**Self-driving disinfection sprayer with a seven-axis robot arm**

**Who needs it, and why**
- Hospitals and stations wipe handrails, counters and door furniture by hand several times a day. They want a robot that drives the round and sprays these surfaces.
- An integrator fits each robot to one customer's site, teaches its routes and spray paths, and sometimes hangs another tool on the arm.
- 50 robots a year.

**What it must do**
- Spray water-based disinfectant at 0.2 l/min, for at least 30 minutes on one fill.
- Bring the outlet to 1.5 m above the floor, and to 500 mm past the robot's side at heights from 600 to 1,000 mm.
- Carry 5 kg at the tool flange, anywhere in the arm's reach.
- Carry 200 N of supplies on top.
- Travel at 1 m/s.
- Run for 5 hours at an average of 400 W.

**Where it works**
- Indoors, on floors that may be wet, with ramps of 1:12.
- Doorways are 900 mm clear: width at most 850 mm.
- Lift cars are 1.4 m deep: length at most 1,350 mm with the arm upright.
- Mass at most 210 kg, without supplies.
- The arm must wipe clean and have nothing that snags.
- A leak must not reach the electrics.

**Interfaces**
- Tool flange to ISO 9409-1-50-4-M6.
- The site's dock gives 48 V at up to 30 A. The robot backs onto it unattended.

**People**
- It stops before it touches anyone in its way, in either direction of travel.
- Stop buttons can be reached from both sides.
- Staff can free someone held by the arm, and can push the robot away when it has no power.

The designer's answer:

**How long the arm must be**

The side reach sets the arm. At the width limit the flank is 425 mm from the centre, so the outlet must get 925 mm out. The spray head carries its outlet 253 mm beyond the wrist centre, which leaves 672 mm. With the shoulder at 668 mm, an outlet at 1,000 mm puts the tool's axis 364 mm above it. √(672² + 364²) = 764 mm, so I use two links of 400 mm; two of 350 mm would fall short. Upright, the spray leaves at 668 + 800 + 253 = 1,721 mm.

**Arm at the tail, battery at the nose**

An arm in the middle would tip the robot least, but it would split the load surface and stand where the tank belongs. I put it on the centre line at the tail, 446 mm behind the middle. This leaves one tray, 672 mm wide and 709 mm long, in front of it. The price is stability: the arm's axis lies 76 mm behind the rear castors. The 28 kg battery therefore goes low and forward, 295 mm ahead of the middle. With 5 kg held out level over the tail, I estimate that about 95 N m more would unload the front castors. That is to be tested. It is only 95/1.05 = 90 N at the flange, less than someone leaning there, so the rear castors must move back, and the rear scanner and the rear box's lower edge with them, as far as a sum with braking and ramps shows.

**Keeping the drive wheels on a ramp**

Two driven wheels and four castors let the robot turn on the spot. Mecanum wheels would add sideways travel, but need four drives and grip worse on wet floors. Fixed drive wheels fail too: at the foot of a 1:12 ramp, castors 650 mm apart would hold them 13.4 mm off the ground. So each wheel sits on a swing arm with ±5° of travel, or 190 × sin 5° = 16.6 mm.

The spring gives 2.62 N/mm × 77 mm = 202 N. Through the 330:190 lever that is 350 N at the tyre, and the weight of drive, wheel and swing arm adds 70 N. A loaded robot of 220 kg needs 220 × 9.81 × (0.083 + 0.02) = 222 N on the ramp, or 11 N m per wheel against 20 N m rated. The grip needed is 222/840 = 0.26. At the ramp's foot, where the springs have relaxed, it is at most about 0.35.

**Seven joints from four cartridges**

Roll and pitch joints alternate. Each is one cartridge inside its link: frameless motor, hollow strain wave reducer with crossed roller bearing, brake, two encoders and driver. A torque sensor on the output feels contact and hand guiding. Motors outside the links would be easier to reach, but would snag and collect disinfectant.

J2 is the hard case. At full reach the payload asks 5 × 9.81 × 0.975 = 48 N m, and I estimate 96 N m for the arm itself. The total of 144 N m is above the 135 N m rating of a standard size 32 joint, which would allow only short holds in that pose. A larger joint would thicken the shoulder and load the tail further, so the size 32 cartridge has a high-torque reducer of the same size and a motor to match, both rated for 160 N m at the joint: a tenth above the total, as the arm's share is a guess. At an efficiency of 70% the motor must give 160/(120 × 0.7) = 1.9 N m. The driver limits the peak to 330 N m. The brake holds 2.5 × 120 = 300 N m.

J3 and J4 see about 60 N m against 65 N m rated. J5 and J6 see about 12 N m against 24 N m. J1 turns about a vertical axis and mainly accelerates the arm. J7 takes only off-centre loads, up to 8 N m continuously.

**Links, foot and frame**

Foot and links are sand castings in A356-T6; the links' walls are 4.5 mm. Fifty sets a year justify patterns but not dies, and a core gives the hollow, curved shape that milling from solid would mostly turn into chips. Only joints, seats and threads are machined. The halves lean 2° for draft.

The foot stands on a 20 mm steel plate welded between two 4 mm side plates. Welding pulls the plate, so its seat is milled afterwards. With the arm in line with two of the four M10 screws, the worst case, J2's peak loads each of these two with 330/(2 × 0.088) = 1.9 kN.

**Liquid and current through the same bores**

A hose outside the arm would be simple to change, but it snags. Inside, it could drown a driver. So the 4 mm hose lies loose in a 5.5 mm sleeve that drains to a pan with a leak probe. Hose and sleeve come in seven lengths with unions, so one length can be renewed alone. The smallest bore is 13 mm, and takes the sleeve beside a 4.5 mm cable trunk. The trunk carries 48 V, 24 V and the bus from driver to driver, and thins from 8 mm toward the wrist.

A rotary fitting in stainless steel runs right through the aluminium spray body, so the liquid on its way to the nozzle doesn't touch the aluminium. At 6 bar a 0.45 mm orifice passes 0.159 mm² × 34.6 m/s × 0.6 = 0.2 l/min. The tank holds about 9 litres.

**Skins that come off**

The body is two thermoformed ABS halves. The skirts are 3 mm ABS sheet, held by magnets, and pull off by hand to bare the body's screws. The arm's covers are printed in nylon, because each fits one curved casting. The rear box is 1.5 mm steel sheet, open toward the arm's foot, so it slides off backwards with the arm in place.

**Seeing people, and letting them go**

Scanners at nose and tail watch the way ahead and behind, and a radar in each flank covers the gap between them. The safety relay picks the fields by direction and speed, 0.9 m ahead at 1 m/s. Planned braking takes 0.35 m.

Battery, wheel drives, castors, scanners, pump, motors and reducers are bought. The battery stores 48 × 50 = 2,400 Wh.

A key switch and a hold-to-run button release one arm joint at a time. A pull handle frees both wheel brakes by cable, without power.

**Order of building and service**

Cartridges are built and zeroed on the bench. The chassis is welded, milled and coated, then takes castors, drives, battery, tank and electrics. The arm goes up from the foot; cable and hose are connected before its covers go on. Rubber cords then close the covers' screw bores. Rear box, pedestal, body, skirts, deck and tray follow. Dowels keep each joint's zero after a refit. With tray, deck and top plate off, battery, tank and pump lift out.

**Check against the brief**

- Spray: 0.2 l/min by calculation, about 45 minutes a fill. Met; flow to be tested.
- Outlet height: 1,721 mm. Met.
- Side reach: 579 mm at 1,000 mm height, more at 600 mm. Met.
- 5 kg anywhere in reach: not shown yet. At full stretch J2 keeps 160 − 144 = 16 N m in hand, but J3 and J4 only about 5 N m, and the arm's own share is an estimate. It must be summed from the pieces' weights before release, and then tested. If J3 or J4 comes out above 65 N m, that size needs a stronger reducer and motor, as J2 has.
- 200 N on the tray: to be tested.
- Standing firm: missed. With 5 kg held out over the tail, 90 N more at the flange would unload the front castors. How far back the rear castors, the rear scanner and the rear box's lower edge must go is to be worked out. So is the margin with the arm held out sideways, where castors further back don't help.
- 1 m/s: set by the wheel drives; to be tested loaded. Stopping on ramps allows only 0.25 m/s there, which misses the 1 m/s; the buyer must be asked whether it will do.
- Run time: 2,400/400 = 6 hours. Met with a new battery, and until ageing takes it below 5 × 400 = 2,000 Wh, or 83%; then it must be replaced.
- Ramp: torque is met, and so is wheel travel with the castors where they stand; set further back, they need more of it, which is to be worked out. The skirt's front clears the ramp by only about 6 mm. Wet grip is to be tested.
- Width 772 mm and length 1,212 mm. Met.
- Mass: about 185 kg by budget; to be weighed.
- Clean arm: missed at the spray head, where the camera stands out, and about 19 mm of its lead lies bare. A smooth plastic cowl must cover camera and lead, but leave the lens and the weep hole open; its shape, seat and fastening are to be worked out. No hose or cable runs outside the links. The covers' screws sit in 6.5 mm bores, up to about 70 mm deep, and the spray body's in four of 11 mm, which a cloth can't reach. So a rubber cord fills each bore and is cut flush with the skin. It is no thicker than the bore, and at the elbow only about 4 mm long, so silicone sealant holds it in; a corkscrew pulls it out.
- Leaks: sleeves, pan and probe are in place; to be tested. Behind the pan the drain hose runs under pressure past the electrics to the back panel, so it lies in a 10 mm sleeve of its own. Holes in the drain coupling let a leak out through that panel, and what they can't pass backs up into the pan.
- Tool flange: met, with fits of 63 h8, 31.5 H7 and 6 H7. Dock: contacts for 48 V and 30 A; unattended docking to be tested. Filling the battery is open: its 48/3.2 = 15 cells need about 15 × 3.6 = 54 V, and the charge diode can't raise the dock's voltage. Before release the buyer must say how high that goes; if it stays at 48 V, a step-up charger must take the diode's place.
- Stopping for people: to be tested, above all on wet floors, where braking needs a grip of about 0.32 on the level and 0.54 down a ramp. A wet ramp may not give that. At its foot the front scanner also looks out only 30 mm above the slope, and would take it for an obstacle 30 × 12 = 360 mm ahead. So the computer slows the robot to 0.25 m/s before each ramp. At that speed the field reaches 0.2 m ahead of the nose, which is 0.29 m from the scanner, and ends short of the slope. A tilt sensor on the power rack lets the safety relay enforce that speed on the slope. A stop in 0.7 s then takes 0.09 m and a grip of about 0.26, no more than the climb.
- Stop buttons: one on each side of the rear box. Met.
- Release: the wheel brakes lift without power; the force to push the robot against its 25:1 gearboxes is to be tested. Freeing an arm joint does need 24 V, which a flat battery can't give. So a reserve battery of 24 × 1.5 = 36 Wh feeds the arm controller, and through it the joint drivers and the brake, for ten minutes after the supply fails and then whenever the selector's key is turned. I estimate 45 W for them, so it lasts 36/45 = 0.8 hours in all. The arm works only while the reserve reports that it is charged; to be tested.

The model that follows still lacks two changes: the new place of the rear castors, with the rear scanner and the rear box's lower edge, and the cowl at the spray head. Each of them holds up its release.

design.py (build123d, millimetres) builds the pieces and their assembly, and ends with product, the parts list, where each made piece names the folder of its shop programs. Its other words: bodies: what moves as one, the first standing still; joins: how the copies of a body hold; joints: a tree, each at 0 in the pose drawn; stops: copies that meet at the end of a range; couples: gears, screws, belts and cables; rolls: how it runs on the floor; springs: their two ends; cables: drawn only; order: each copy with the way it comes from, and how far; show: about six seconds of the product at work; along: threaded on before the wire is fixed; carries: the load of its use; yearly: how many are made in a year; spec: the ratings, loads, sizes and flows of such a product; drives: what moves each axis; tools: tool points with their payload; tolerances: datums, sizes and fits that matter, by piece. Part 1 of 6:

FILE: design.py
"""Disinfection spraying mobile manipulator: a two-wheel platform with a tray, a seven-axis arm and a spray head."""
from bisect import bisect
from collections import Counter, defaultdict, namedtuple
from functools import cache
from itertools import accumulate
from math import atan2, copysign, cos, degrees, dist, hypot, pi, radians, sin, tan
from types import SimpleNamespace as Sizes

from build123d import *


# ---------------------------------------------------------------- Sizes: fasteners and fits
PITCH = {3: 0.5, 4: 0.7, 5: 0.8, 6: 1, 8: 1.25, 10: 1.5, 14: 1}  # M14 is the fine thread
TAP_DRILL = {3: 2.5, 4: 3.3, 5: 4.2, 6: 5, 8: 6.8, 10: 8.5, 14: 13}
CLEAR = {3: 3.4, 4: 4.5, 5: 5.5, 6: 6.6, 8: 9, 10: 11}
CAP_HEAD = {3: 5.5, 4: 7, 5: 8.5, 6: 10, 8: 13, 10: 16}  # ISO 4762
SUNK_HEAD = 2.24  # ISO 10642, times the thread
SET_SCREW_L = 5  # ISO 4026
G18, G18_PITCH, G18_DRILL = 9.728, 0.907, 8.8  # ISO 228 G1/8
SLIP, SPIGOT, BOND, LEAD_IN = 0.04, 0.1, 0.06, 0.5  # play of a turned pilot, of a spigot in a milled bore and of a bonded seat; chamfer
REGISTER, PIN_PLAY = 0.01, 0.1  # least play of the pilots that centre gear and motor (H7 on h6), and of a dowel in the hole that it finds
EDGE_BREAK = 0.4  # the round on the cut edges of floor and rear box
GEAR_PIN_PLAY = 0.3  # of the housing's dowel in the reducer: it only lines up the screw holes, and leaves the centring to the pilot

# ---------------------------------------------------------------- Sizes: the arm
ARM_Y, SHOULDER_Z, FOOT_TO_SHOULDER = 446, 668, 310
LINK, WRIST_TO_FLANGE = 400, 175
POSE = (5, 20, 0, 79.5, 0, 46, 0)  # J1 to J7, from the arm standing straight up
RANGE = (180, 105, 180, 115, 180, 110, 180)
SPEED = (90, 90, 120, 120, 150, 150, 180)
ROLL_FACE = 264  # from a pitch axis to the output face of the next roll joint
CAST_WALL, STOCK = 4.5, 2  # wall and machining stock
DRAFT, LEAN = 2, tan(radians(1.2))  # the links' skin and the core prints lean in from the parting
BAND, LIP, TIP = 2, 0.3, 1.5  # a seam band's thickness, how far its lip is pressed, and the crown at a link's free end
LIP_IN = 3  # on the diameter: the lips of J3 and J5 lean in under the collar, and run on the milled mouth well inside its cast edge


def joint_size(**given):
    """A joint cartridge's sizes, with the heights that follow from them. z = 0 is its seat in the link, +z the output."""
    s = Sizes(**given)
    s.nose = s.flange + 2  # the housing's pilot in the reducer
    s.front = s.flange - 10  # underside of the front bearing
    s.stator_z = s.front - 4 - s.stator_l
    s.end = s.stator_z - 4  # the housing's rear face
    s.back = s.end - 9  # the rear flange's rear face
    s.encoder_z = s.back - s.brake_l - 7.5  # underside of the read head
    s.tail_z = s.encoder_z + 2.5  # the input shaft's end
    s.driver_z = s.encoder_z - 7.5  # front of the driver
    s.rear = s.driver_z - 7
    s.out = s.flange + s.gear_l + 1  # the reducer's output face
    s.top = s.out + s.sensor_t
    s.rear_circle = (s.body + s.stator) / 2
    s.land = s.front_bearing[0] + 5
    s.tail = s.rear_bearing[0] - 0.5
    s.flats_z = s.back - 4  # where the tail and its flats end
    s.lead_hole = s.motor_lead + 0.5
    s.lead_r = (s.stator - s.lead_hole) / 2 - 1
    return s


# Strain wave sizes 32, 25, 17 and 14. Screw rings are (thread, length, circle, count), bearings (bore, outside, name),
# dowels (diameter, length), the trunk's sockets (x, width), snap rings (groove, thickness, height); fuse: amperes in the trunk's way out.
S32 = joint_size(size=32, ratio=120, watts=400, amps=25, rated=160, peak=330, brake_nm=2.5, od=138, body=108, flange=8, pilot=86, gear_l=38, gear_flange=15, barrel=113,
                 cup=80, boss=88, boss_t=16, recess=40, mount=(6, 35, 125, 12), hub=(8, 25, 64, 8), rim=(6, 16, 124, 12), radial=5, stator=94, rotor=57, stator_l=26,
                 tube=(22, 25), bore=28, seat=38, front_bearing=(40, 52, 6808), rear_bearing=(35, 47, 6807), wave_circle=36, brake=80, brake_l=16,
                 sensor=136, sensor_t=14, windows=(84, 112), pin=(4, 16), motor_lead=5.5, socket=(46, 10), snap=(33.7, 1.5, 2.3), fuse=25, grams=(2300, 620, 230, 720, 210, 400))
S25 = joint_size(size=25, ratio=100, watts=250, amps=15, rated=65, peak=155, brake_nm=1.3, od=107, body=84, flange=6, pilot=67, gear_l=30, gear_flange=14, barrel=86,
                 cup=62, boss=68, boss_t=13, recess=32, mount=(5, 30, 96, 10), hub=(6, 20, 50, 8), rim=(5, 16, 102, 8), radial=4, stator=70, rotor=45, stator_l=22,
                 tube=(18, 20), bore=22, seat=28, front_bearing=(30, 42, 6806), rear_bearing=(25, 37, 6805), wave_circle=28, brake=58, brake_l=13,
                 sensor=112, sensor_t=12, windows=(66, 90), pin=(4, 16), motor_lead=4.5, socket=(34, 9), snap=(24, 1.2, 1.75), fuse=12, grams=(1080, 300, 120, 330, 120, 200))
S17 = joint_size(size=17, ratio=100, watts=120, amps=8, rated=24, peak=54, brake_nm=0.5, od=79, body=62, flange=5, pilot=48, gear_l=27, gear_flange=12, barrel=62,
                 cup=44, boss=50, boss_t=11, recess=24, mount=(4, 25, 71, 8), hub=(5, 20, 37, 6), rim=(4, 12, 83, 8), radial=4, stator=50, rotor=32, stator_l=20,
                 tube=(13, 15), bore=17, seat=22, front_bearing=(25, 37, 6805), rear_bearing=(20, 32, 6804), wave_circle=23.5, brake=40, brake_l=12,
                 sensor=92, sensor_t=12, windows=(50, 72), pin=(3, 12), motor_lead=3.5, socket=(23, 7), snap=(19.2, 1.2, 1.75), fuse=6.3, grams=(480, 140, 50, 150, 50, 90))
S14 = joint_size(size=14, ratio=100, watts=60, amps=5, rated=8, peak=28, brake_nm=0.3, od=73, body=58, flange=5, pilot=46, gear_l=25, gear_flange=12, barrel=56,
                 cup=38, boss=44, boss_t=10, recess=22, mount=(4, 25, 65, 8), hub=(4, 16, 31, 6), rim=None, radial=4, stator=46, rotor=29, stator_l=12,
                 tube=(13, 15), bore=17, seat=22, front_bearing=(25, 37, 6805), rear_bearing=(20, 32, 6804), wave_circle=23.5, brake=36, brake_l=11,
                 sensor=76, sensor_t=10, windows=(42, 56), pin=(3, 12), motor_lead=3, socket=(21, 7), snap=(19.2, 1.2, 1.75), fuse=1, grams=(370, 100, 30, 80, 22, 65))
BEARING_W, SEAL_W, BUSH_L, RADIAL_SCREWS, SPOKE = 7, 4, 10, 8, 12
LEAD_ANGLES = (30, 90, 150)  # motor, brake and encoder leads
PIN_OUT, RIM_PIN_ANGLE = 4, 78.75  # how far a torque sensor's dowels stand out, and where the one in its rim is
FLANGE_PIN_OUT, FLANGE_PIN_DEPTH = 1.2, 1.3  # J7's rim dowel is pressed to a stop and stands out less, so that its hole stays blind in the tool flange's thin shoulder
TAIL_FLAT, KEEPER_GRIP = 0.5, 12  # depth of the input shaft's two flats; the reducer's flange under the screws that keep it on the housing
END_PLAY, FLOAT, FLAT_PLAY = 0.05, 0.5, 0.1  # of each ring of the locating rear bearing; of the front bearing's outer ring; across the shaft's flats
GAUGE_RELIEF, GAUGE_T = 2, 0.6
SOCKET_Y, SOCKET_L, LEAD_SOCKET = 9, 11, 4  # the trunk's sockets on a driver's back; the height of those on its front
FUSE, FUSE_Y = (3, 10, 3), -7  # pushed into a holder beside the socket of the trunk's way out
TRUNK_D, HOSE_D, SLEEVE_D = (8, 8, 7, 6, 5.5, 4.5, 4.5), 4, 5.5  # the trunk's lengths that end at J1 to J7; the arm's hose and its leak sleeve
UNION, SLEEVE_IN = (10, 26), 6  # a hose union's diameter and length, and how deep the sleeve goes into a push-in socket
TRUNK_AT, HOSE_AT, GAUGE_AT, BUTTON_AT = (-0.27, 0.1), (0.09, -0.23), (0.15, 0.33), (-0.33, -0.2)  # their places in a joint's bore, as shares of it


def level(rows):
    """Rows (z, x0, x1, ...) whose sections lie level."""
    return tuple((x0, z, x1, z, *rest) for z, x0, x1, *rest in rows)


# A link's skin. Each row is a section that stands on the line (x, z) to (x, z) of the link's middle plane: then its half width,
# how full it is at either end (2 is an ellipse) and, if not midway, how far from the first end it is widest.
SHOULDER_ROWS = ((-76, -165, 76, -165, 76, 2, 2), (-77, -147, 77, -147, 77, 2, 2), (-87, -137, 91, -137, 87, 2, 2.05), (-92, -126, 103, -124, 91, 2, 2.2),
                 (-82, -113, 109, -114, 88, 2, 2.35), (-55, -104, 113, -105, 84, 2, 2.55), (-27, -100, 114, -96, 79, 2.2, 2.75), (-6, -96, 115, -72, 76, 2.6, 3),
                 (3, -89, 117, -16, 77, 2.7, 3.3), (2, -82, 115, 40, 78, 2.5, 3), (-2, -79, 98, 69, 78, 2.3, 2.4), (-9, -77, 62, 80, 78, 2.1, 2.1),
                 (-19, -76, 15, 79, 77, 2, 2), (-35, -76, -26, 77, 76, 2, 2), (-60, -76, -60, 76, 76, 2, 2))
UPPER_ARM_ROWS = (*level([(-77, -80, -66, 14, 2.2, 3, 8), (-72, -93, -62, 30, 2.3, 4, 18), (-62, -103, -61, 48, 2.4, 4.5, 27), (-47, -109, -61, 63, 2.4, 5, 32),
                          (-26, -113, -61, 74, 2.4, 5, 36), (0, -114, -61, 78, 2.4, 5, 37)]),
                  (-113, 30, -61, 44, 77, 2.4, 5, 38), (-111, 68, -60, 82, 76, 2.4, 4.5, 43), (-108, 94, -44, 100, 75, 2.4, 3.6, 46), (-106, 106, 0, 106, 74, 2.4, 2.9, 51),
                  (-105, 113, 45, 110, 74, 2.35, 2.7, 56), (-103, 123, 66, 121, 75, 2.3, 2.5, 63),
                  *level([(150, -97, 77, 77, 2.2, 2.2, 73), (184, -86, 82, 80, 2.1, 2, 81), (212, -75, 74, 73, 2.05, 2, 74), (234, -66, 65, 65, 2, 2, 65), (256, -63, 63, 63, 2, 2, 63)]))
ELBOW_ROWS = ((-63, -154, 63, -154, 63, 2, 2), (-63, -137, 63, -137, 63, 2, 2), (-65, -122, 67, -121, 65, 2, 2), (-58, -109, 78, -101, 65, 2, 2), (-38, -98, 96, -73, 64, 2, 2.1),
              (-21, -88, 112, -37, 67, 2.1, 2.3), (-14, -79, 120, 6, 72, 2.2, 2.5), (-15, -72, 112, 54, 77, 2.2, 2.4), (-19, -67, 79, 79, 77, 2.1, 2.2),
              (-26, -64, 34, 75, 70, 2, 2), (-37, -63, -10, 65, 64, 2, 2), (-56, -63, -56, 63, 63, 2, 2))
FOREARM_ROWS = (*level([(-70, -74, -61, 13, 2.2, 3, 8), (-65, -87, -58, 28, 2.3, 4, 17), (-56, -96, -57, 44, 2.4, 4.5, 25), (-43, -102, -57, 57, 2.4, 5, 30),
                        (-24, -106, -57, 67, 2.4, 5, 34), (0, -107, -57, 71, 2.4, 5, 35)]),
                (-107, 30, -57, 42, 68, 2.4, 5, 36), (-107, 65, -55, 78, 64, 2.4, 4.5, 41), (-105, 91, -40, 96, 61, 2.4, 3.5, 46), (-104, 103, 0, 103, 61, 2.4, 2.8, 53),
                (-103, 111, 37, 109, 62, 2.35, 2.5, 59), (-102, 124, 58, 122, 65, 2.3, 2.3, 66),
                *level([(154, -97, 74, 75, 2.2, 2.1, 78), (194, -87, 83, 83, 2.1, 2, 84), (222, -79, 79, 79, 2.05, 2, 79), (242, -71, 71, 71, 2, 2, 71), (256, -68, 68, 68, 2, 2, 68)]))
CARRIER_ROWS = ((-68, -154, 68, -154, 68, 2, 2, 68), (-69, -137, 69, -137, 69, 2, 2, 69), (-75, -122, 77, -122, 75, 2, 2, 75), (-70, -104, 84, -107, 73, 2, 2, 79),
                (-52, -91, 91, -94, 68, 2, 2.1, 85), (-18, -85, 95, -87, 65, 2, 2.2, 74), (24, -78, 102, -74, 62, 2.4, 2.3, 43), (45, -62, 113, -50, 61, 3.6, 2.4, 29),
                *level([(-30, 48, 122, 62, 4.5, 2.5, 26), (0, 48, 128, 64, 4.5, 2.5, 27), (22, 48, 126, 61, 4.5, 2.5, 27), (39, 48, 119, 52, 4.5, 2.5, 25),
                        (52, 49, 108, 39, 4, 2.4, 22), (60, 51, 97, 25, 3.5, 2.3, 19), (64, 57, 83, 12, 3, 2.2, 11)]))
WRIST_ROWS = ((46, 55, 46, -55, 55, 2, 2), (45, 56, 16, -57, 56, 2, 2), (45, 57, -22, -57, 58, 2, 2), (46, 59, -55, -44, 59, 2, 2.1), (47, 62, -73, -10, 60, 2, 2.2),
              (50, 68, -71, 26, 59, 2, 2.1), (53, 80, -63, 66, 57, 2, 2), (55, 98, -57, 96, 56, 2, 2), (55, 117, -55, 117, 55, 2, 2))

# Each joint's seat in the link that houses it; its z points to the output
J1_FACE, J2_FACE, J4_FACE, J6_SEAT, J7_SEAT = -146, -70, -64, 42, 122
SEATS = (Plane((0, 0, J1_FACE - S32.top)), Plane((J2_FACE + S32.top, 0, 0), (0, 0, 1), (-1, 0, 0)),
         Plane((0, 0, ROLL_FACE - S25.top)), Plane((J4_FACE + S25.top, 0, 0), (0, 0, 1), (-1, 0, 0)),
         Plane((0, 0, ROLL_FACE - S17.top)), Plane((J6_SEAT, 0, 0), (0, 0, -1), (1, 0, 0)), Plane((0, 0, J7_SEAT)))
JOINT_SIZES = (S32, S32, S25, S25, S17, S17, S14)

# collar: (joint size, z of its output face, land under the band); host: (joint, outside diameter at its mouth);
# web: (joint, thickness, opening); cover: (x of its rim, the side it lies on), with its screws at (y, z);
# hatch: the diameter of a round cover that opens only over the web, so that the link's neck stays a closed box
SHOULDER = Sizes(rows=SHOULDER_ROWS, collar=(S32, J1_FACE, 148), host=(1, 152), web=None, cover=(97, 1), hatch=None, screws=((-41, 36), (41, 36), (38, -70), (-38, -70)))
UPPER_ARM = Sizes(rows=UPPER_ARM_ROWS, collar=None, host=(2, 126), web=(1, 7, 100), cover=(-112, -1), hatch=141, screws=((-44, -44), (44, -44), (-44, 44), (44, 44)))
ELBOW = Sizes(rows=ELBOW_ROWS, collar=(S25, ROLL_FACE - LINK, 122), host=(3, 126), web=None, cover=(94, 1), hatch=None, screws=((-39, 41), (39, 41), (30, -38), (-30, -38)))
FOREARM = Sizes(rows=FOREARM_ROWS, collar=None, host=(4, 136), web=(3, 7, 80), cover=(-108, -1), hatch=117, screws=((-36, -36), (36, -36), (-36, 36), (36, 36)))
CARRIER = Sizes(rows=CARRIER_ROWS, collar=(S17, ROLL_FACE - LINK, 132), host=None, web=(5, 6, 64), cover=(98, 1), hatch=None, screws=((-28.5, 28.5), (28.5, 28.5), (-28.5, -28.5), (28.5, -28.5)))
BULKHEAD = {32: 14, 25: 12, 17: 10, 14: 16}  # under a cartridge's flange
PITCH_LAND, COLLAR_RING, COVER_GAP, RIM_T = 7, 5, 0.6, 3.5
COLLAR_GRIP, COLLAR_BORE = 1.25, 9.5  # the longest grip of a collar's screws, times their thread, and the counterbore that sinks them in a thicker collar
COVER_FLOOR, COVER_BORE, COVER_BOSS, LUG_DEPTH = 5, 6.5, 11, 9  # the covers' screws
COVER_LAND, HATCH_RIM = 1.2, 16  # the blunt edge of a domed cover, and how far above its web a hatch's rim ends, so that neither runs out to a feather edge
BULB_CAP_X, BULB_CAP_Z, BULB_CAP_D, BULB_CAP_T, BULB_OPENING = 12, 105, 108, 5, 72
SHOULDER_CREASE = (92, 95, 0.7)  # the round crease on the shoulder's cover: inside, outside, depth
WRIST_CUT = ((28, 40), (-57, 98))  # the blue shell's edge, in x and z
WRIST_SCREWS = ((-40, -24), (40, -24))
WRIST_END, WRIST_BOSS_D, WRIST_BAND_D, WRIST_NOTCH = 112, 75, 110, 2
FOOT_D, FOOT_FLANGE, FOOT_T, FOOT_CIRCLE = 152, 200, 16, 176  # inside the pedestal
DOWEL_D, DOWEL_L, DOWEL_IN = 8, 24, 14  # the foot's two pins, and how deep they stand in its plate

SEAM_COLLAR, SEAM_GAP = (95, 112), 2  # the dark ring on the carrier, and its gap to the wrist
SEAM_RINGS = {6: (100, 108, 3), 7: (80, 88, 2.2)}  # foam seals of J6 and J7, squeezed by a third

# ---------------------------------------------------------------- Sizes: the spray head
ISO_CIRCLE, ISO_PILOT, ISO_NOSE, ISO_PIN = 50, 31.5, 63, 6  # ISO 9409-1-50-4-M6
FLANGE_STEPS = ((90, 113.5), (87, 128), (84, 150), (ISO_NOSE, 166))  # diameter, and where it starts
FLANGE_GROOVES, GROOVE = (133, 137), (1, 0.5)  # two fine rings round the second step: where they start; width and depth
BUTTON_Z, BUTTON_D, BUTTON_ANGLE = 145, 8, 225
CHANNEL_ANGLE, CHANNEL_W, CHANNEL_R = 202.5, 10, 40  # the way of the button's lead, between two of the flange's screws
BRACKET_T, BRACKET_Y, BRACKET_W = 3, 52, 34
SPRAY_D, SPRAY_END, NOZZLE_D, NOZZLE_L, CAMERA_LEAD_Z = 72, 222, 52, 56, 186
NOZZLE_ORIFICE = 0.45  # for 0.2 l/min from the pump's 6 bar
FITTING_D, FITTING_L, LEAD_HOLE = 14, 14, 6  # M14 x 1 bulkhead fitting
STEM, STEM_SEAL, WET_ROOM, WEEP_D = (10, 22), (26, 7), (24, 11), 4  # its turning stem, the seal on that, and the drained room ahead of the seal: diameter, length
STUD_NECK, NOZZLE_GAP, LOCK_NUT, O_RING = 8.6, 6, (17, 5), (8.5, 2)  # the nozzle's adjustable stud, to ISO 1179-3
CAMERA, CAMERA_Z = (46, 34, 58), 134

# ---------------------------------------------------------------- Sizes: the platform
HALF_WIDTH, PLAN_START = 386, 10
PLAN = ((1150, 15), (250, 45), (620, 26))  # the skirts' plan from PLAN_START forward: radius and angle of each arc
DECK_Z, DECK_T, DECK_END, SHELL_T, SHELL_Z, SHELL_IN = 446, 6, 340, 4, 52, -4
# Along the plan: the deck's edge, the collar's foot (out, z), the side crease (out, z), the skirt's top
BODY_ROWS = ((-370, -40, -26, 429, -4, 411, 193), (-230, -40, -26, 424, -4, 408, 192), (-110, -41, -27, 414, -4, 399, 182), (0, -42, -29, 402, -4, 386, 168),
             (100, -44, -29, 389, -3, 366, 152), (200, -44, -27, 374, 2, 341, 134), (301, -43, -22, 358, 13, 311, 115), (367, -43, -18, 347, 28, 285, 101),
             (432, -44, -16, 339, 46, 257, 91), (497, -44, -16, 335, 60, 232, 85), (573, -44, -17, 334, 66, 213, 82), (660, -44, -18, 335, 68, 202, 81),
             (778, -42, -17, 337, 68, 197, 81))
BODY_EDGE = ((DECK_END, DECK_Z), (321, 409), (288, 317), (251, 248), (212, 192), (205, SHELL_Z))  # its rear edge, in y and z
BODY_EDGE_R, CREASE = 20, 6  # the rounds of the rear edge and of the creases
COLLAR_SEAM = (430, 4, 0.7)  # the fine seam down each side of the collar: its place along the plan, the diameter of its round, its depth
GLUE = 0.08  # the body is formed in two halves, which are bonded along its front ridge
SCANNER_NOTCH, NOTCH_R = ((57, 40, 84), (38, 70, 138)), 5  # the scanner's notch behind the nose: half width, from z, to z; the radius of its corners
LAMP_HATCH = (30, 170, 242)  # the opening through which the lamp board is changed
NEST_HOLES = ((36, 195), (36, 206))  # x, z: behind the nose, two screws hold a half in the router's nest
SKIRT_T, SKIRT_Z, SKIRT_END = 3, 27, 680
SKIRT_EDGE = ((350, SKIRT_Z), (323, 72), (282, 126), (226, 186))
SKIRT_LUGS, SHELL_BRACKETS, HOOD_BRACKET, SCREW_Z = (-240, -60, 250, 620), (-130, 160, 560), -280, 65  # fixings along the plan
LUG, MAGNET_D, MAGNET_X = (34, 30, 10), 15, -23  # the skirts pull off by hand, and bare the screws of body and rear box
BODY_TOP, DECK_LAP = DECK_Z - DECK_T - 2, 0.5  # the deck lies over the body's rim, and sheds liquid outside it
DECK_SEAL, HOOD_SEAL, PLATE_SEAL = (10, 3), (10, 8), (15, 9)  # closed-cell foam strips, wide and thick, squeezed by 22 to 33 percent
PEDESTAL_LIP = 166  # the brim of J1's band
NOSE_Y, NOSE_END, NOSE_TIP_Z, NOSE_T, NOSE_FLANGE = -535, -517, 300, 3, (12, 10)
NOSE_TOP = 290  # the tip is blunt, as a feather edge would break off
NOSE_ROWS = ((80, 70, 63), (104, 80, 65), (146, 87, 62), (190, 90, 56), (225, 78, 46), (256, 56, 33), (288, 25, 14))  # z, reach, half width
LENS = ((0, 162), (20, 169), (33, 196), (28, 226), (17, 253), (3, 278))  # in x and z
LENS_APEX, LENS_GAP = (0, -555, 205), 0.15  # the lens's seat tapers toward this point, so it stands near square to the skin; the gap for the adhesive
LAMP_BOARD, LAMP_Y, LAMP_Z, LAMP_SCREWS, LAMP_PLUG, LAMP_BAR = (26, 50), -579, 206, 38, (6, -10), (7, 9)  # behind the lens
SCANNER_Y, SCANNER_D, SCANNER_Z, SCANNER_HEAD, SCANNER_BACK = -532, 110, 44, 38, -474
REAR_SCANNER_Y, REAR_NOTCH = 492, (118, 140)  # a second scanner under the tail watches the way to the dock
RADAR, RADAR_AT = (70, 32, 50), (308, -70)  # a safety radar looks out through each flank, ahead of the wheel
HOOD_T, HOOD_R, HOOD_X, HOOD_TOP_X, HOOD_Z = 1.5, 3, 376, 338, 435.5
HOOD_SIDE = ((444, 45), (587, 260), (502, HOOD_Z), (280, HOOD_Z), (185, 200), (185, 45))  # in y and z
HOOD_SHOULDER_Z, FOOT_NOTCH, DOOR_NOTCH = 397, 208, (178, 326)
GRILLE, GRILLE_PITCH, GRILLE_HOLE = (378, 222), 11, 4
STOP_AT, AERIAL_AT, PANEL_HOLE = (306, 418), (240, 432), 22.4
ISOLATOR_AT, RESET_AT, RELEASE_AT, CONTACTS_AT, DRAIN_AT = (235, 350), (-235, 350), (-295, 350), (0, 205), (105, 150)  # on the back panel, in x and z
SELECTOR_AT, HANDLE_AT, HANDLE_L = (-295, 305), (285, 305), 70  # the arm's joint selector and the wheels' release handle, likewise
PEDESTAL_BASE, PEDESTAL_TOP, PEDESTAL_Z, PEDESTAL_T = ((165, 296), (165, 488), (80, 564)), ((106, 334), (106, 490), (58, 540)), 519, 3
PEDESTAL_SCREWS, PEDESTAL_TAIL_Z = ((140, 335), (140, 470)), 316  # the tail ends square, at its full thickness
TRAY_Z, TRAY_T, TRAY_BACK, TRAY_ROUND = 523, 8, 255, 3
TRAY_EDGE = ((336, TRAY_BACK), (335, 50), (324, -170), (282, -328), (170, -421), (0, -454))
DISH, DISH_FLOOR, DISH_DEPTH = (-85, 274, 302), (-50, 92, 102), 24  # y, half width, half length
DISH_LIP = (12, 5)  # the steeper band at the dish's crease: width and depth
POSTS, POST_D, POST_FOOT = ((0, -422), (300, 220), (-300, 220)), 52, 20
SUPPORT_Y, SUPPORT_D, SUPPORT_FLARE, FILLER_D = -50, 70, 124, 44
SUPPORT_SCREWS = (5, 25, 102, 3)
PADS = ((290, 60), (280, -200), (150, -370), (200, 262), (60, 200), (110, -60))  # under the deck

# The chassis and all that it carries
FLOOR_Z, FLOOR_T, FLOOR_IN, FLOOR_END, FLOOR_CORNER = 37, 6, -14, 436, 4
FLOOR_TOP = FLOOR_Z + FLOOR_T
PLATE_T, PLATE_R, SPINE_X, SPINE_FLANGE = 4, 4, 138, 172
TOP_T, TOP_Z, TOP_IN, TOP_END = 5, HOOD_Z - HOOD_T, -49, 279
SPINE_TOP = TOP_Z - TOP_T
SPINE_SIDE = ((-445, FLOOR_TOP), (430, FLOOR_TOP), (560, 260), (530, 358), (494, 400), (494, SPINE_TOP), (-400, SPINE_TOP), (-400, 400), (-445, 300))
SPINE_WINDOWS = ((-300, 130, 230, 110), (80, 85, 100, 140), (240, 128, 160, 124), (-270, 320, 190, 130), (-15, 305, 150, 120), (200, 320, 170, 130), (420, 240, 110, 130))
TOP_SCREWS_X, TOP_SCREWS_Y, HOOD_SCREWS_Y = 159, (-370, -180, 0, 180), (300, 440)
LEDGE, LEDGE_Y, LEDGE_Z = (32, 430), -105, 157
BULKHEADS_Y, SHELF_Z = (-128, 333), 196
ARM_PLATE_T, ARM_PLATE_Z = 20, SHOULDER_Z - FOOT_TO_SHOULDER
ARM_SEAT_W, ARM_SEAT_DEPTH = FOOT_FLANGE + 10, 1  # the foot's seat at ARM_PLATE_Z, milled flat within 0.05 after welding
TRACK, WHEEL_D, RIM_D, WHEEL_W, WHEEL_Y = 520, 200, 170, 50, 80
PIVOT_Y, PIVOT_Z, PIVOT_D, SWING_X, SWING_T, TAIL_Z = -110, 72, 12, 190, 30, 92
SWING = 5  # 16.6 each way at the wheel; the foot and the crest of a 1:12 ramp take 13.4
FORK_BASE, FORK_CHEEK, FORK_GAP, FORK_SCREWS = (56, 66, 8), (8, 32), 32.4, (43, 50)
DRIVE_PILOT, DRIVE_SCREWS, WHEEL_SCREWS = 76, (5, 16, 88, 6), (6, 16, 48, 6)
SPRING_Y, SPRING_D, SPRING_WIRE, SPRING_COILS, SPRING_FREE, SPRING_FITTED = 220, 30, 3, 16, 172, 95  # 420 N on each wheel, 290 at the end of its drop
SPRING_GUIDE = 22
CASTERS = ((226, -280), (-226, -280), (255, 370), (-255, 370))
CASTER_D, CASTER_W, CASTER_TRAIL, CASTER_H, CASTER_HOLES, CASTER_ROOM, BRIDGE_T, BRIDGE_W = 75, 26, 28, 104, 60, 146, 6, 90
BATTERY, BATTERY_Y, BATTERY_FOOT = (260, 280, 250), -295, 4
PAN, PAN_Y, PAN_T, PAN_DRAFT = (264, 440, 34), 104, 3, 5
TANK, TANK_Y, TANK_WALL, NECK_D = (232, 232, 200), 14, 4, 40
PAN_Z = SHELF_Z + PLATE_T
TANK_Z = PAN_Z + PAN_T
TANK_PAD, TANK_PAD_AT, NECK_SEAL = (30, 80, 40), (80, -30), (39.5, 46.5, TRAY_T)  # foam, squeezed by a third
PORT_D, STEM_D, TANK_PORTS = 16, 8, ((-60, 88), (60, 88))  # suction pipe, level switch
PUMP_AT, VALVE_AT, PAN_DRAIN_AT, FILL_HOLE = (0, 205), (0, 268), (70, 145), 25
DRAIN_SLEEVE_D = 10  # the leak sleeve round the 6 mm drain hose
ARM_SOCKET, ARM_SOCKET_Z, ARM_PLUG_L = (44, 50, 36), 204, 28  # on the rear bulkhead
RACK_Y, RACK_Z, RACK_T, RACK_SCREWS = (-392, 322), (216, 418), 6, ((-380, 230), (-380, 404), (310, 230), (310, 404))
RACK_X, UNIT_Z = SPINE_X + PLATE_T + RACK_T, 245
# Bought units on the two racks: width, height, depth, grams, colour, what it is
UNITS = {"Computer": (170, 140, 62, 1900, "dark grey paint", "fanless industrial computer 24 V 35 W with Ethernet, CAN, RS-485, audio line output and 24 V inputs and outputs"),
         "Arm controller": (130, 140, 70, 1700, "grey paint", "seven-axis motion controller 48 V 30 A with EtherCAT, safe stop input, brake release inputs and a fused, current-limited output"),
         "Safety relay": (90, 100, 110, 600, "yellow plastic", "configurable two-channel safety relay 24 V with speed monitor for two encoders, inputs and field selection for two scanners "
                          "and two radars, input for a tilt sensor, three stop outputs, five delayed 6 A contacts and monitored reset"),
         "Amplifier": (30, 100, 70, 200, "black paint", "class D audio amplifier 24 V, 2 x 5 W into 8 ohm, with line input"),
         "Radio": (40, 100, 80, 300, "blue paint", "industrial WLAN client 24 V 4 W"),
         "Wheel driver": (60, 140, 90, 700, "black paint", "servo driver 48 V 12 A, 30 A peak, with 24 V logic supply, safe stop input, encoder output and separately fed brake output"),
         "Fuse": (36, 90, 36, 150, "black plastic", "fuse holder with 60 A 80 V fuse"),
         "Contactor": (60, 80, 64, 450, "black plastic", "DC contactor 48 V 100 A, coil 24 V"),
         "Precharge relay": (50, 80, 50, 220, "grey plastic", "precharge relay 48 V with 22 ohm 50 W resistor and voltage monitor, coil 24 V"),
         "Charge diode": (36, 90, 46, 180, "aluminium", "ideal diode module 80 V 50 A"),
         "Bus bar": (90, 60, 48, 400, "grey plastic", "two-pole fused distribution block 48 V 100 A"),
         "Converter": (80, 140, 46, 950, "aluminium", "DC converter 48 V to 24 V 15 A with fused input and outputs"),
         "Braking resistor": (50, 140, 36, 600, "aluminium", "braking resistor 5 ohm 200 W with chopper"),
         "Tilt sensor": (24, 60, 26, 60, "black plastic", "two-channel safety tilt sensor 24 V 1 W"),
         "Reserve battery": (28, 140, 90, 600, "black plastic", "24 V 8 A buffer module with LiFePO4 battery 1.5 Ah, ten-minute timer, start input and charge signal")}
RACKS = {-1: (("Computer", -285), ("Arm controller", -128), ("Wheel driver", -26), ("Radio", 31), ("Amplifier", 73), ("Safety relay", 257)),
         1: (("Fuse", -352), ("Contactor", -296), ("Contactor", -228), ("Precharge relay", -160), ("Bus bar", -76), ("Wheel driver", 20), ("Braking resistor", 77), ("Tilt sensor", 116), ("Reserve battery", 144), ("Converter", 200),
             ("Charge diode", 275))}
SOCKET_DEPTH = 3
IO_BOARD, IO_BOARD_AT, IO_SCREWS, BOARD_T, IO_STANDOFF = (110, 76), (150, 300), (100, 66), 1.6, 8


# ---------------------------------------------------------------- Sketches and features that many pieces share
# A hole from `at` along `along`. tap: its thread, cut to depth; sink: a countersink's diameter; ream: a close hole
Bore = namedtuple("Bore", "at along d depth tap sink ream through", defaults=(False, 0, False, True))
UP, DOWN = (0, 0, 1), (0, 0, -1)


def circle_points(d, count, start=0.0):
    return [(d / 2 * cos(radians(start + 360 * k / count)), d / 2 * sin(radians(start + 360 * k / count))) for k in range(count)]


def moved(holes, plane):
    """Holes given on a plane, in the piece's coordinates."""
    return [h._replace(at=tuple(plane.from_local_coords(h.at)), along=tuple(plane.from_local_coords(h.along) - plane.origin)) for h in holes]


def chamfered(profile):
    """A turned profile of (diameter, z) or (diameter, z, chamfer), as plain corners (radius, z)."""
    corners, out = [Vector(p[0] / 2, p[1]) for p in profile], []
    for k, (p, here) in enumerate(zip(profile, corners)):
        beside = (corners[k - 1], corners[(k + 1) % len(corners)])
        out += [here + (q - here).normalized() * p[2] for q in beside] if len(p) > 2 else [here]
    return [(p.X, p.Y) for p in out]


def outline(points, plane=Plane.XY):
    with BuildSketch(plane) as sketch:
        with BuildLine():
            Polyline(*points, close=True)
        make_face()
    return sketch.sketch


def turn(profile, plane=Plane.XY, mode=Mode.ADD):
    """Revolves a turned profile about the plane's normal."""
    revolve(outline(chamfered(profile), Plane(plane.origin, plane.x_dir, -plane.y_dir)), Axis(plane.origin, plane.z_dir), mode=mode)


def barrel(d, z0, z1, plane=Plane.XY, at=(0, 0)):
    return Solid.make_cylinder(d / 2, z1 - z0, Plane(plane.from_local_coords((*at, z0)), plane.x_dir, plane.z_dir))


def block(x0, x1, y0, y1, z0, z1, plane=Plane.XY):
    return Solid.make_box(x1 - x0, y1 - y0, z1 - z0, plane.shift_origin(plane.from_local_coords((x0, y0, 0))).offset(z0))


def cut(*solids):
    add(list(solids), mode=Mode.SUBTRACT)


def core_drill(hole):
    """The drill's diameter, and how deep its full diameter goes."""
    if not hole.tap:
        return hole.d, hole.depth
    core, pitch = (G18_DRILL, G18_PITCH) if hole.d == G18 else (TAP_DRILL[hole.d], PITCH[hole.d])
    return core, hole.depth + (0 if hole.through else 2 * pitch)


def drill(holes):
    """Cuts holes; a blind one ends in the drill's point."""
    tools = []
    for h in holes:
        core, deep = core_drill(h)
        mouth = [(h.sink / 2, -1), (h.sink / 2, 0), (h.d / 2, (h.sink - h.d) / 2)] if h.sink else [(h.d / 2, -1)]
        step = [(core / 2, h.depth), (core / 2, deep)] if deep > h.depth else []
        points = [(0, -1), *mouth, (h.d / 2, h.depth), *step, (0, deep + (0 if h.through else 0.3 * core))]
        tools.append(Plane(h.at, z_dir=h.along) * Solid.revolve(Face(Wire.make_polygon([(r, 0, z) for r, z in points])), 360, Axis.Z))
    cut(*tools)


def ring_holes(ring, z, depth, start=0.0, along=DOWN, tap=False, through=True):
    """The clearance holes or the threads of a screw ring."""
    thread, _, circle, count = ring
    return [Bore((x, y, z), along, thread if tap else CLEAR[thread], depth, tap, through=through) for x, y in circle_points(circle, count, start)]


def radial_holes(d, z, size, depth, count=RADIAL_SCREWS, start=0.0, **kind):
    return [Bore((x, y, z), (-2 * x / d, -2 * y / d, 0), size, depth, **kind) for x, y in circle_points(d, count, start)]


def even(rows, count, span):
    """Rows at even steps on smooth curves through the given ones; span gives the distance between two rows."""
    steps = [span(a, b) for a, b in zip(rows, rows[1:])]
    rates = [[(v - u) / h for u, v in zip(a, b)] for a, b, h in zip(rows, rows[1:], steps)]
    slopes = [rates[0], *([2 * p * q / (p + q) if p * q > 0 else 0 for p, q in zip(a, b)] for a, b in zip(rates, rates[1:])), rates[-1]]
    marks, out = [0, *accumulate(steps)], []
    for i in range(count):
        s = marks[-1] * i / (count - 1)
        k = min(bisect(marks, s), len(steps)) - 1
        t, h = (s - marks[k]) / steps[k], steps[k]
        out.append([(1 + 2 * t) * (1 - t) ** 2 * a + t * (1 - t) ** 2 * h * p + t * t * (3 - 2 * t) * b + t * t * (t - 1) * h * q
                    for a, b, p, q in zip(rows[k], rows[k + 1], slopes[k], slopes[k + 1])])
    return out


def faired(rows, passes):
    for _ in range(passes):
        rows = [rows[0], *([(u + 2 * v + w) / 4 for u, v, w in zip(*three)] for three in zip(rows, rows[1:], rows[2:])), rows[-1]]
    return rows


def hoop(row, before, after):
    """One section of a link, between its neighbours. Both halves lean in from the parting, square to the skin, for draft."""
    xa, za, xb, zb, half, full_a, full_b, widest = row
    length, lean = hypot(xb - xa, zb - za), tan(radians(DRAFT))
    along, fine = Vector(xb - xa, 0, zb - za) / length, []
    runs = [Vector(after[k] - before[k], 0, after[k + 1] - before[k + 1]) for k in (0, 2)]
    across = along.cross(Vector(0, 1, 0)) * (row not in (before, after))
    across *= copysign(1, across.dot(runs[0] + runs[1]))
    slants = [across * (way * lean * along.dot(run.normalized())) for way, run in zip((-1, 1), runs)]
    for k in range(241):
        t = k * pi / 240
        full, reach = (full_a, -widest) if k < 120 else (full_b, length - widest)
        rise, out = sin(t) ** (2 / full) * half if 0 < k < 240 else 0, abs(cos(t)) ** (2 / full)
        fine.append(along * (widest + (reach - copysign(min(lean * rise, abs(reach) / 3), reach)) * out) + slants[k > 120] * (rise * out) + Vector(xa, rise, za))
    run = [0, *accumulate((b - a).length for a, b in zip(fine, fine[1:]))]
    spots = [(bisect(run, s := run[-1] * k / 12) - 1, s) for k in range(1, 12)]
    points = [fine[0], *(fine[i] + (fine[i + 1] - fine[i]) * ((s - run[i]) / (run[i + 1] - run[i])) for i, s in spots), fine[-1]]
    return Wire([Edge.make_spline([Vector(p.X, side * p.Y, p.Z) for p in points],
                                  [(along * lean + (slant + Vector(0, side, 0)) * way) * (run[-1] / 12) for way, slant in zip((1, -1), slants)],
                                  parameters=list(range(13)), scale=False) for side in (1, -1)])


def inside(before, row, after, wall):
    """The row that lies one wall inside a row of the skin."""
    ends = []
    for k, sign in ((0, 1), (2, -1)):
        dx, dz = after[k] - before[k], after[k + 1] - before[k + 1]
        ends.append((dx, dz, sign * wall / hypot(dx, dz)))
    turning = copysign(1, (row[2] - row[0]) * (ends[0][1] + ends[1][1]) - (row[3] - row[1]) * (ends[0][0] + ends[1][0]))
    a, b = [(row[k] + turning * f * dz, row[k + 1] - turning * f * dx) for k, (dx, dz, f) in zip((0, 2), ends)]
    share = row[7] / dist(row[:2], row[2:4])
    step = abs(((1 - share) * ends[0][1] + share * ends[1][1]) * (row[2] - row[0]) - ((1 - share) * ends[0][0] + share * ends[1][0]) * (row[3] - row[1])) / dist(row[:2], row[2:4])
    return (*a, *b, row[4] - wall * hypot(1, (after[4] - before[4]) / step), row[5], row[6], share * dist(a, b) + (2 * share - 1) * wall)


@cache
def flowing(rows, wall=0.0):
    """A link's outer body, lofted through its rows; with wall, the room inside it."""
    rows = [(*r[:7], r[7] if len(r) > 7 else dist(r[:2], r[2:4]) / 2) for r in rows]
    rows = faired(even(rows, 76, lambda a, b: hypot(max(dist(a[:2], b[:2]), dist(a[2:4], b[2:4])), b[4] - a[4])), 4)
    if wall:
        rows = faired([inside(*three, wall) for three in zip(rows, rows[1:], rows[2:]) if three[1][4] > 7.5 * wall], 1)
    rows = even(rows, 26, lambda a, b: 1)
    hoops = [hoop(*three) for three in zip(rows, rows[:1] + rows, rows[1:] + rows[-1:])]
    body = Solid.make_loft(hoops)
    for end, way in ((0, -1), (-1, 1)):
        if rows[end][4] < 20:  # a free end closes in a low tip
            body = body.fuse(Solid.make_loft([hoops[end], Vertex(hoops[end].bounding_box().center() + (0, 0, way * TIP))], True))
    return body.solid()


# ---------------------------------------------------------------- Standard parts
def socket(across, z0, z1):
    with BuildSketch(Plane.XY.offset(z0)) as sketch:
        RegularPolygon(across / 2, 6, major_radius=False)
    extrude(sketch.sketch, z1 - z0, mode=Mode.SUBTRACT)


def make_cap_screw(d, length):
    with BuildPart() as part:
        turn([(0, -length), (d, -length, 0.12 * d), (d, 0), (CAP_HEAD[d], 0), (CAP_HEAD[d], d, 0.1 * d), (0, d)])
        socket(0.8 * d, 0.45 * d, d)
    return part.part


def make_sunk_screw(d, length):
    with BuildPart() as part:
        turn([(0, -length), (d, -length, 0.1 * d), (d, -(SUNK_HEAD - 1) * d / 2), (SUNK_HEAD * d, 0), (0, 0)])
        socket(0.62 * d, -0.44 * d, 0)
    return part.part


def make_turned(profile):
    """A plain round piece."""
    with BuildPart() as part:
        turn(profile)
    return part.part


def make_dowel(d, length):
    return make_turned([(0, 0), (d, 0, 0.1 * d), (d, length, 0.1 * d), (0, length)])


def make_ring(bore, outside, z0, z1):
    """A bush, washer, seal, bearing ring, rotor or encoder ring."""
    return make_turned([(bore, z0), (outside, z0), (outside, z1), (bore, z1)])


def make_standoff(length):
    """M3 hexagon standoff, 5 across the flats, with a 4 mm stud below z = 0."""
    with BuildPart() as part:
        with BuildSketch():
            RegularPolygon(2.5, 6, major_radius=False)
        extrude(amount=length)
        add(barrel(3, -4, 0))
        cut(barrel(3, length - 4.5, length))
    return part.part


# ---------------------------------------------------------------- The joint cartridge
def rear_ring(s):
    return (3, 16, s.rear_circle, 3)


def wave_ring(s):
    return (3, 10, s.wave_circle, 4)


def pin_at(ring):
    """A dowel's place, between the first two screws of a ring."""
    return circle_points(ring[2], 1, 180 / ring[3])[0]


def rim_pin_at(s):
    return circle_points(s.sensor - 8, 1, RIM_PIN_ANGLE)[0]


def rim_pin_hole(s, z, depth, through=True):
    """In the piece that sits on a torque sensor, whose face is at z."""
    return Bore((*rim_pin_at(s), z), UP, s.pin[0] + PIN_PLAY, depth, through=through)


def keeper_holes(s, z, depth, tap=False):
    """Two screws keep the reducer on the housing while the cartridge is out of its link."""
    _, _, circle, count = s.mount
    return ring_holes((3, 16, circle, 2), z, depth, (count // 4 + 0.5) * 360 / count, tap=tap)


def lead_points(s):
    return [(s.lead_r * cos(radians(a)), s.lead_r * sin(radians(a))) for a in LEAD_ANGLES]


def housing_profile(s):
    """The front bearing's outer ring floats in it."""
    c, seal, bearing = LEAD_IN, s.land + 10, s.front_bearing[1]
    return [(s.stator, s.end, c), (s.body - SPIGOT, s.end, c), (s.body - SPIGOT, 0), (s.od, 0, c), (s.od, s.flange, c), (s.pilot - REGISTER, s.flange), (s.pilot - REGISTER, s.nose, 0.3),
            (seal, s.nose, c), (seal, s.nose - SEAL_W), (bearing, s.nose - SEAL_W, c), (bearing, s.front - FLOAT), (bearing - 4, s.front - FLOAT), (bearing - 4, s.front - 2),
            (s.stator - 3, s.front - 2), (s.stator - 3, s.front - 4), (s.stator, s.front - 4)]


def housing_holes(s):
    return [*ring_holes(s.mount, s.flange, s.flange), *keeper_holes(s, s.flange, s.flange, True), Bore((*pin_at(s.mount), s.flange), DOWN, s.pin[0], s.flange, ream=True),
            *ring_holes(rear_ring(s), s.end, 7, along=UP, tap=True, through=False)]


def make_housing(s):
    with BuildPart() as part:
        turn(housing_profile(s))
        drill(housing_holes(s))
    return part.part


def rear_flange_profile(s):
    """The rear bearing's outer ring is shut in between its shoulder and the brake, and takes the wave generator's thrust both ways."""
    c, bearing, shoulder = LEAD_IN, s.rear_bearing[1], s.back + BEARING_W + END_PLAY
    return [(bearing, s.back, c), (s.body - 1, s.back, c), (s.body - 1, s.end), (s.stator - REGISTER, s.end), (s.stator - REGISTER, s.end + 2, 0.3),
            (bearing - 4, s.end + 2), (bearing - 4, shoulder), (bearing, shoulder)]


def rear_flange_holes(s):
    return [*ring_holes(rear_ring(s), s.back, 9, along=UP), *ring_holes(rear_ring(s), s.back, 5, 60, UP, tap=True, through=False),
            Bore((*lead_points(s)[0], s.back), UP, s.lead_hole, 11)]


def make_rear_flange(s):
    with BuildPart() as part:
        turn(rear_flange_profile(s))
        drill(rear_flange_holes(s))
    return part.part


def input_shaft_profile(s):
    c, front, rear, shoulder = 0.3, s.front_bearing[0], s.rear_bearing[0], s.front + BEARING_W
    return [(s.bore, s.tail_z, c), (s.tail - BOND, s.tail_z, c), (s.tail - BOND, s.flats_z), (rear, s.flats_z + 1), (rear, s.back + BEARING_W), (s.seat - BOND, s.back + BEARING_W, c),
            (s.seat - BOND, s.front - 6), (front, s.front - 6, c), (front, shoulder), (front + 3, shoulder), (front + 3, shoulder + 0.5), (s.land, shoulder + 0.5, c),
            (s.land, s.flange + 5.5, c), (s.bore, s.flange + 5.5, c)]


def input_shaft_holes(s):
    return ring_holes(wave_ring(s), s.flange + 5.5, 5, tap=True, through=False)


def tail_flats(s, across):
    """What lies outside the two flats that drive the brake's disc."""
    return [block(across / 2, s.tail / 2 + 1, -s.tail / 4, s.tail / 4, s.tail_z - 1, s.flats_z).rotate(Axis.Z, angle) for angle in (0, 180)]


def across_flats(s):
    return s.tail - BOND - 2 * TAIL_FLAT


def tail_hole(s):
    """The hole of a piece that the flats drive."""
    return barrel(s.tail, s.tail_z, s.flats_z).cut(*tail_flats(s, across_flats(s) + FLAT_PLAY))


def snap_groove(s):
    """Its diameter, and where it starts and ends."""
    return s.snap[0], s.back - s.snap[1] - 2 * END_PLAY, s.back


def make_snap_ring(s):
    """It holds the rear bearing's inner ring against the input shaft's shoulder."""
    groove, thick, high = s.snap
    with BuildPart() as part:
        add(make_ring(groove, groove + 2 * high, -thick, 0))
        cut(block(-1.5, 1.5, 0, groove, -thick, 0))
    return part.part


def make_input_shaft(s):
    groove, z0, z1 = snap_groove(s)
    with BuildPart() as part:
        turn(input_shaft_profile(s))
        cut(make_ring(groove, s.seat, z0, z1), *tail_flats(s, across_flats(s)))
        drill(input_shaft_holes(s))
    return part.part


def output_tube_profile(s):
    """It turns with the output, guards cable and hose, and carries the output encoder's ring."""
    bore, d = s.tube
    return [(bore, s.encoder_z - 5, 0.3), (d - BOND, s.encoder_z - 5, 0.3), (d - BOND, s.out - 5), (d + 4, s.out - 5), (d + 4, s.out - 3, 0.3), (bore, s.out - 3, 0.5)]


def make_output_tube(s):
    with BuildPart() as part:
        turn(output_tube_profile(s))
    return part.part


def sensor_profile(s):
    c = LEAD_IN
    return [(s.tube[0] + 2, s.out - 2.5, c), (s.recess - SLIP, s.out - 2.5, c), (s.recess - SLIP, s.out), (s.sensor - SPIGOT, s.out, c), (s.sensor - SPIGOT, s.top, c), (s.tube[0] + 2, s.top, 1)]


def rim_start(s):
    return 0 if s.size == 32 else 22.5


def radial_start(s):
    return 7.5 if s.size == 32 else 0


def sensor_holes(s, pitch):
    """The hub's screws, a dowel each in hub and rim, and the rim's threads: axial for a pitch joint, radial for a roll joint. No hole stays open."""
    pins = [Bore((*p, s.top), DOWN, s.pin[0], s.sensor_t, ream=True) for p in (pin_at(s.hub), rim_pin_at(s))]
    if pitch:
        threads = ring_holes(s.rim, s.top, s.sensor_t, rim_start(s), tap=True)
    else:
        threads = radial_holes(s.sensor, s.top - s.sensor_t / 2, s.radial, (s.sensor - s.windows[1]) / 2 + 0.5, start=radial_start(s), tap=True)
    return ring_holes(s.hub, s.top, s.sensor_t) + pins + threads


def sensor_windows(s):
    """Each window's centre radius, width, first angle and span; four gauged spokes stand between them."""
    r, width = sum(s.windows) / 4, (s.windows[1] - s.windows[0]) / 2
    keep = degrees((SPOKE * s.size / 32 + width) / 2 / r)
    return [(r, width, 22.5 + 90 * k + keep, 90 - 2 * keep) for k in range(4)]


def make_torque_sensor(s, pitch=False):
    """Its spokes lie below hub and rim, clear of the link, and carry the gauge ring."""
    with BuildPart() as part:
        turn(sensor_profile(s))
        with BuildSketch(Plane.XY.offset(s.out)):
            for r, width, start, span in sensor_windows(s):
                SlotArc(Edge.make_circle(r, start_angle=start, end_angle=start + span), width)
        extrude(amount=s.sensor_t, mode=Mode.SUBTRACT)
        cut(make_ring(*s.windows, s.top - GAUGE_RELIEF, s.top))
        drill(sensor_holes(s, pitch))
    return part.part


def make_gauge_ring(s):
    """A foil ring with a pair of shear gauges over each spoke, wired as one bridge."""
    z = s.top - GAUGE_RELIEF
    return make_ring(s.windows[0] + 3, s.windows[1] - 3, z, z + GAUGE_T)

def make_circular_spline(s):
    """With the crossed roller bearing's outer ring."""
    z, top = s.flange, s.out - 1
    with BuildPart() as part:
        turn([(s.pilot, z, 0.3), (s.od, z), (s.od, z + s.gear_flange, 0.5), (s.barrel, z + s.gear_flange), (s.barrel, top, 0.5), (s.boss + 0.1, top), (s.boss + 0.1, s.out - s.boss_t - 0.1),
              (s.cup + 0.1, s.out - s.boss_t - 0.1), (s.cup + 0.1, z + 3), (s.pilot, z + 3)])
        drill([*ring_holes(s.mount, z + s.gear_flange, s.gear_flange), *keeper_holes(s, z + KEEPER_GRIP, KEEPER_GRIP), Bore((*pin_at(s.mount), z), UP, s.pin[0] + GEAR_PIN_PLAY, 6)])
        cut(*[barrel(6.2, h.at[2], top, at=h.at[:2]) for h in keeper_holes(s, z + KEEPER_GRIP, 0)])
    return part.part


def flexspline_threads(s):
    return ring_holes(s.hub, s.out, s.boss_t - 1.5, tap=True)


def make_flexspline(s):
    """With the crossed roller bearing's inner ring."""
    low = s.out - s.boss_t
    with BuildPart() as part:
        turn([(s.cup - 1.5, s.flange + 4), (s.cup, s.flange + 4), (s.cup, low), (s.boss, low), (s.boss, s.out), (s.recess, s.out, 0.3), (s.recess, s.out - 5),
              (s.tube[1], s.out - 5), (s.tube[1], low), (s.cup - 1.5, low)])
        drill([*flexspline_threads(s), Bore((*pin_at(s.hub), s.out), DOWN, s.pin[0] + PIN_PLAY, PIN_OUT + 1)])
    return part.part


def make_wave_generator(s):
    z = s.flange + 4
    with BuildPart() as part:
        turn([(s.land + REGISTER, z), (s.cup - 1.6, z), (s.cup - 1.6, z + 7.5), (s.bore, z + 7.5), (s.bore, z + 1.5), (s.land + REGISTER, z + 1.5)])
        drill(ring_holes(wave_ring(s), z + 7.5, 6))
    return part.part


def make_stator(s):
    """Twelve wound teeth in a yoke."""
    z, yoke = s.stator_z, s.stator - 7
    with BuildPart() as part:
        turn([(s.rotor + 1, z), (s.stator - BOND, z), (s.stator - BOND, z + s.stator_l), (s.rotor + 1, z + s.stator_l)])
        with BuildSketch(Plane.XY.offset(z)):
            with PolarLocations(yoke / 4 + s.rotor / 4 - 1, 12, 15):
                Rectangle((yoke - s.rotor) / 2, 1.5)
        extrude(amount=s.stator_l, mode=Mode.SUBTRACT)
    return part.part


def make_brake(s):
    """Yoke, coil, springs, armature and end plate. The unit's own spacer ring sets its air gap."""
    z, bore = s.back - s.brake_l, s.tail + 6
    with BuildPart() as part:
        turn([(s.rear_bearing[1] - 4, s.back), (s.body - 1, s.back), (s.body - 1, s.back - 2), (s.brake, s.back - 2), (s.brake, z), (bore, z), (bore, z + 1.5),
              (s.brake - 3, z + 1.5), (s.brake - 3, z + 3.7), (bore, z + 3.7), (bore, s.back - 1), (s.rear_bearing[1] - 4, s.back - 1)])
        drill([*ring_holes(rear_ring(s), s.back, 2), *[h._replace(d=6.2) for h in ring_holes(rear_ring(s), s.back, 2, 60)], Bore((*lead_points(s)[0], s.back), DOWN, s.lead_hole, 2)])
    return part.part


def make_brake_disc(s):
    """It floats on the input shaft's flats, so the shaft's place does not change the air gap."""
    z = s.back - s.brake_l + 1.6
    with BuildPart() as part:
        turn([(0, z), (s.brake - 4, z), (s.brake - 4, z + 2), (s.tail + 5, z + 2), (s.tail + 5, s.flats_z - 1), (0, s.flats_z - 1)])
        cut(tail_hole(s))
    return part.part


def make_read_head(s):
    """It reads the motor's ring in front of it and the output's ring behind it."""
    with BuildPart() as part:
        turn([(s.tube[1] + 2, s.encoder_z), (s.body - 1, s.encoder_z), (s.body - 1, s.encoder_z + 1.5), (s.tube[1] + 2, s.encoder_z + 1.5)])
        drill([*ring_holes(rear_ring(s), s.encoder_z + 1.5, 1.5, 60), *[Bore((*p, s.encoder_z + 1.5), DOWN, d, 1.5) for p, d in zip(lead_points(s), (s.lead_hole, 3.5))]])
    return part.part


def gauge_socket(s):
    return (0, s.tube[1] / 2 + 7, s.driver_z - 5)


def fuse_at(s):
    return (s.socket[0], FUSE_Y, s.driver_z - 5.5)


def make_driver(s):
    """A round servo driver with an open middle. Its keyed sockets: motor, brake and encoders at the front's rim; trunk in, trunk out and gauges on the back.
    The trunk's way out passes a fuse in a holder."""
    z, hole, (x, wide) = s.driver_z, s.tube[1] + 6, s.socket
    with BuildPart() as part:
        turn([(hole, z), (s.body - 1, z), (s.body - 1, z - 1.6), (hole, z - 1.6)])
        with BuildSketch(Plane.XY.offset(s.rear)):
            with Locations(*both_sides([(x, SOCKET_Y)])):
                Rectangle(wide, SOCKET_L)
        extrude(amount=z - s.rear)
        with BuildSketch(Plane(gauge_socket(s))):
            Rectangle(8, 4)
        extrude(amount=4)
        with BuildSketch(Plane.XY.offset(z)):
            with Locations(*[Rot(0, 0, angle) * Pos(s.lead_r, 0) for angle in LEAD_ANGLES]):
                Rectangle(s.lead_hole, 8)
        extrude(amount=LEAD_SOCKET)
        for x, y in circle_points(hole / 2 + s.body / 2 - 3, 6)[4:]:
            add([barrel(8, s.rear, z - 1.6, at=(x, y)), block(x - 3, x + 3, -y - 3, -y + 3, z - 4, z - 1.6)])
        with BuildSketch(Plane(fuse_at(s))):
            Rectangle(FUSE[0] + 2, FUSE[1] + 2)
        extrude(amount=FUSE[2] + 1)
        with Locations(fuse_at(s)):  # the holder's clips grip the fuse
            Box(FUSE[0] - 0.04, *FUSE[1:], align=(Align.CENTER, Align.CENTER, Align.MIN), mode=Mode.SUBTRACT)
        drill(ring_holes(rear_ring(s), z, 1.6, 60))
    return part.part


def make_trunk_fuse():
    with BuildPart() as part:
        Box(*FUSE, align=(Align.CENTER, Align.CENTER, Align.MIN))
    return part.part


def make_rotor(s):
    return make_ring(s.seat, s.rotor, s.stator_z + 2, s.front - 6)


def make_shaft_seal(s):
    return make_ring(s.land, s.land + 10, s.nose - SEAL_W, s.nose)


def make_tail_bush(s):
    return make_ring(s.tube[1], s.bore, s.tail_z, s.tail_z + BUSH_L)
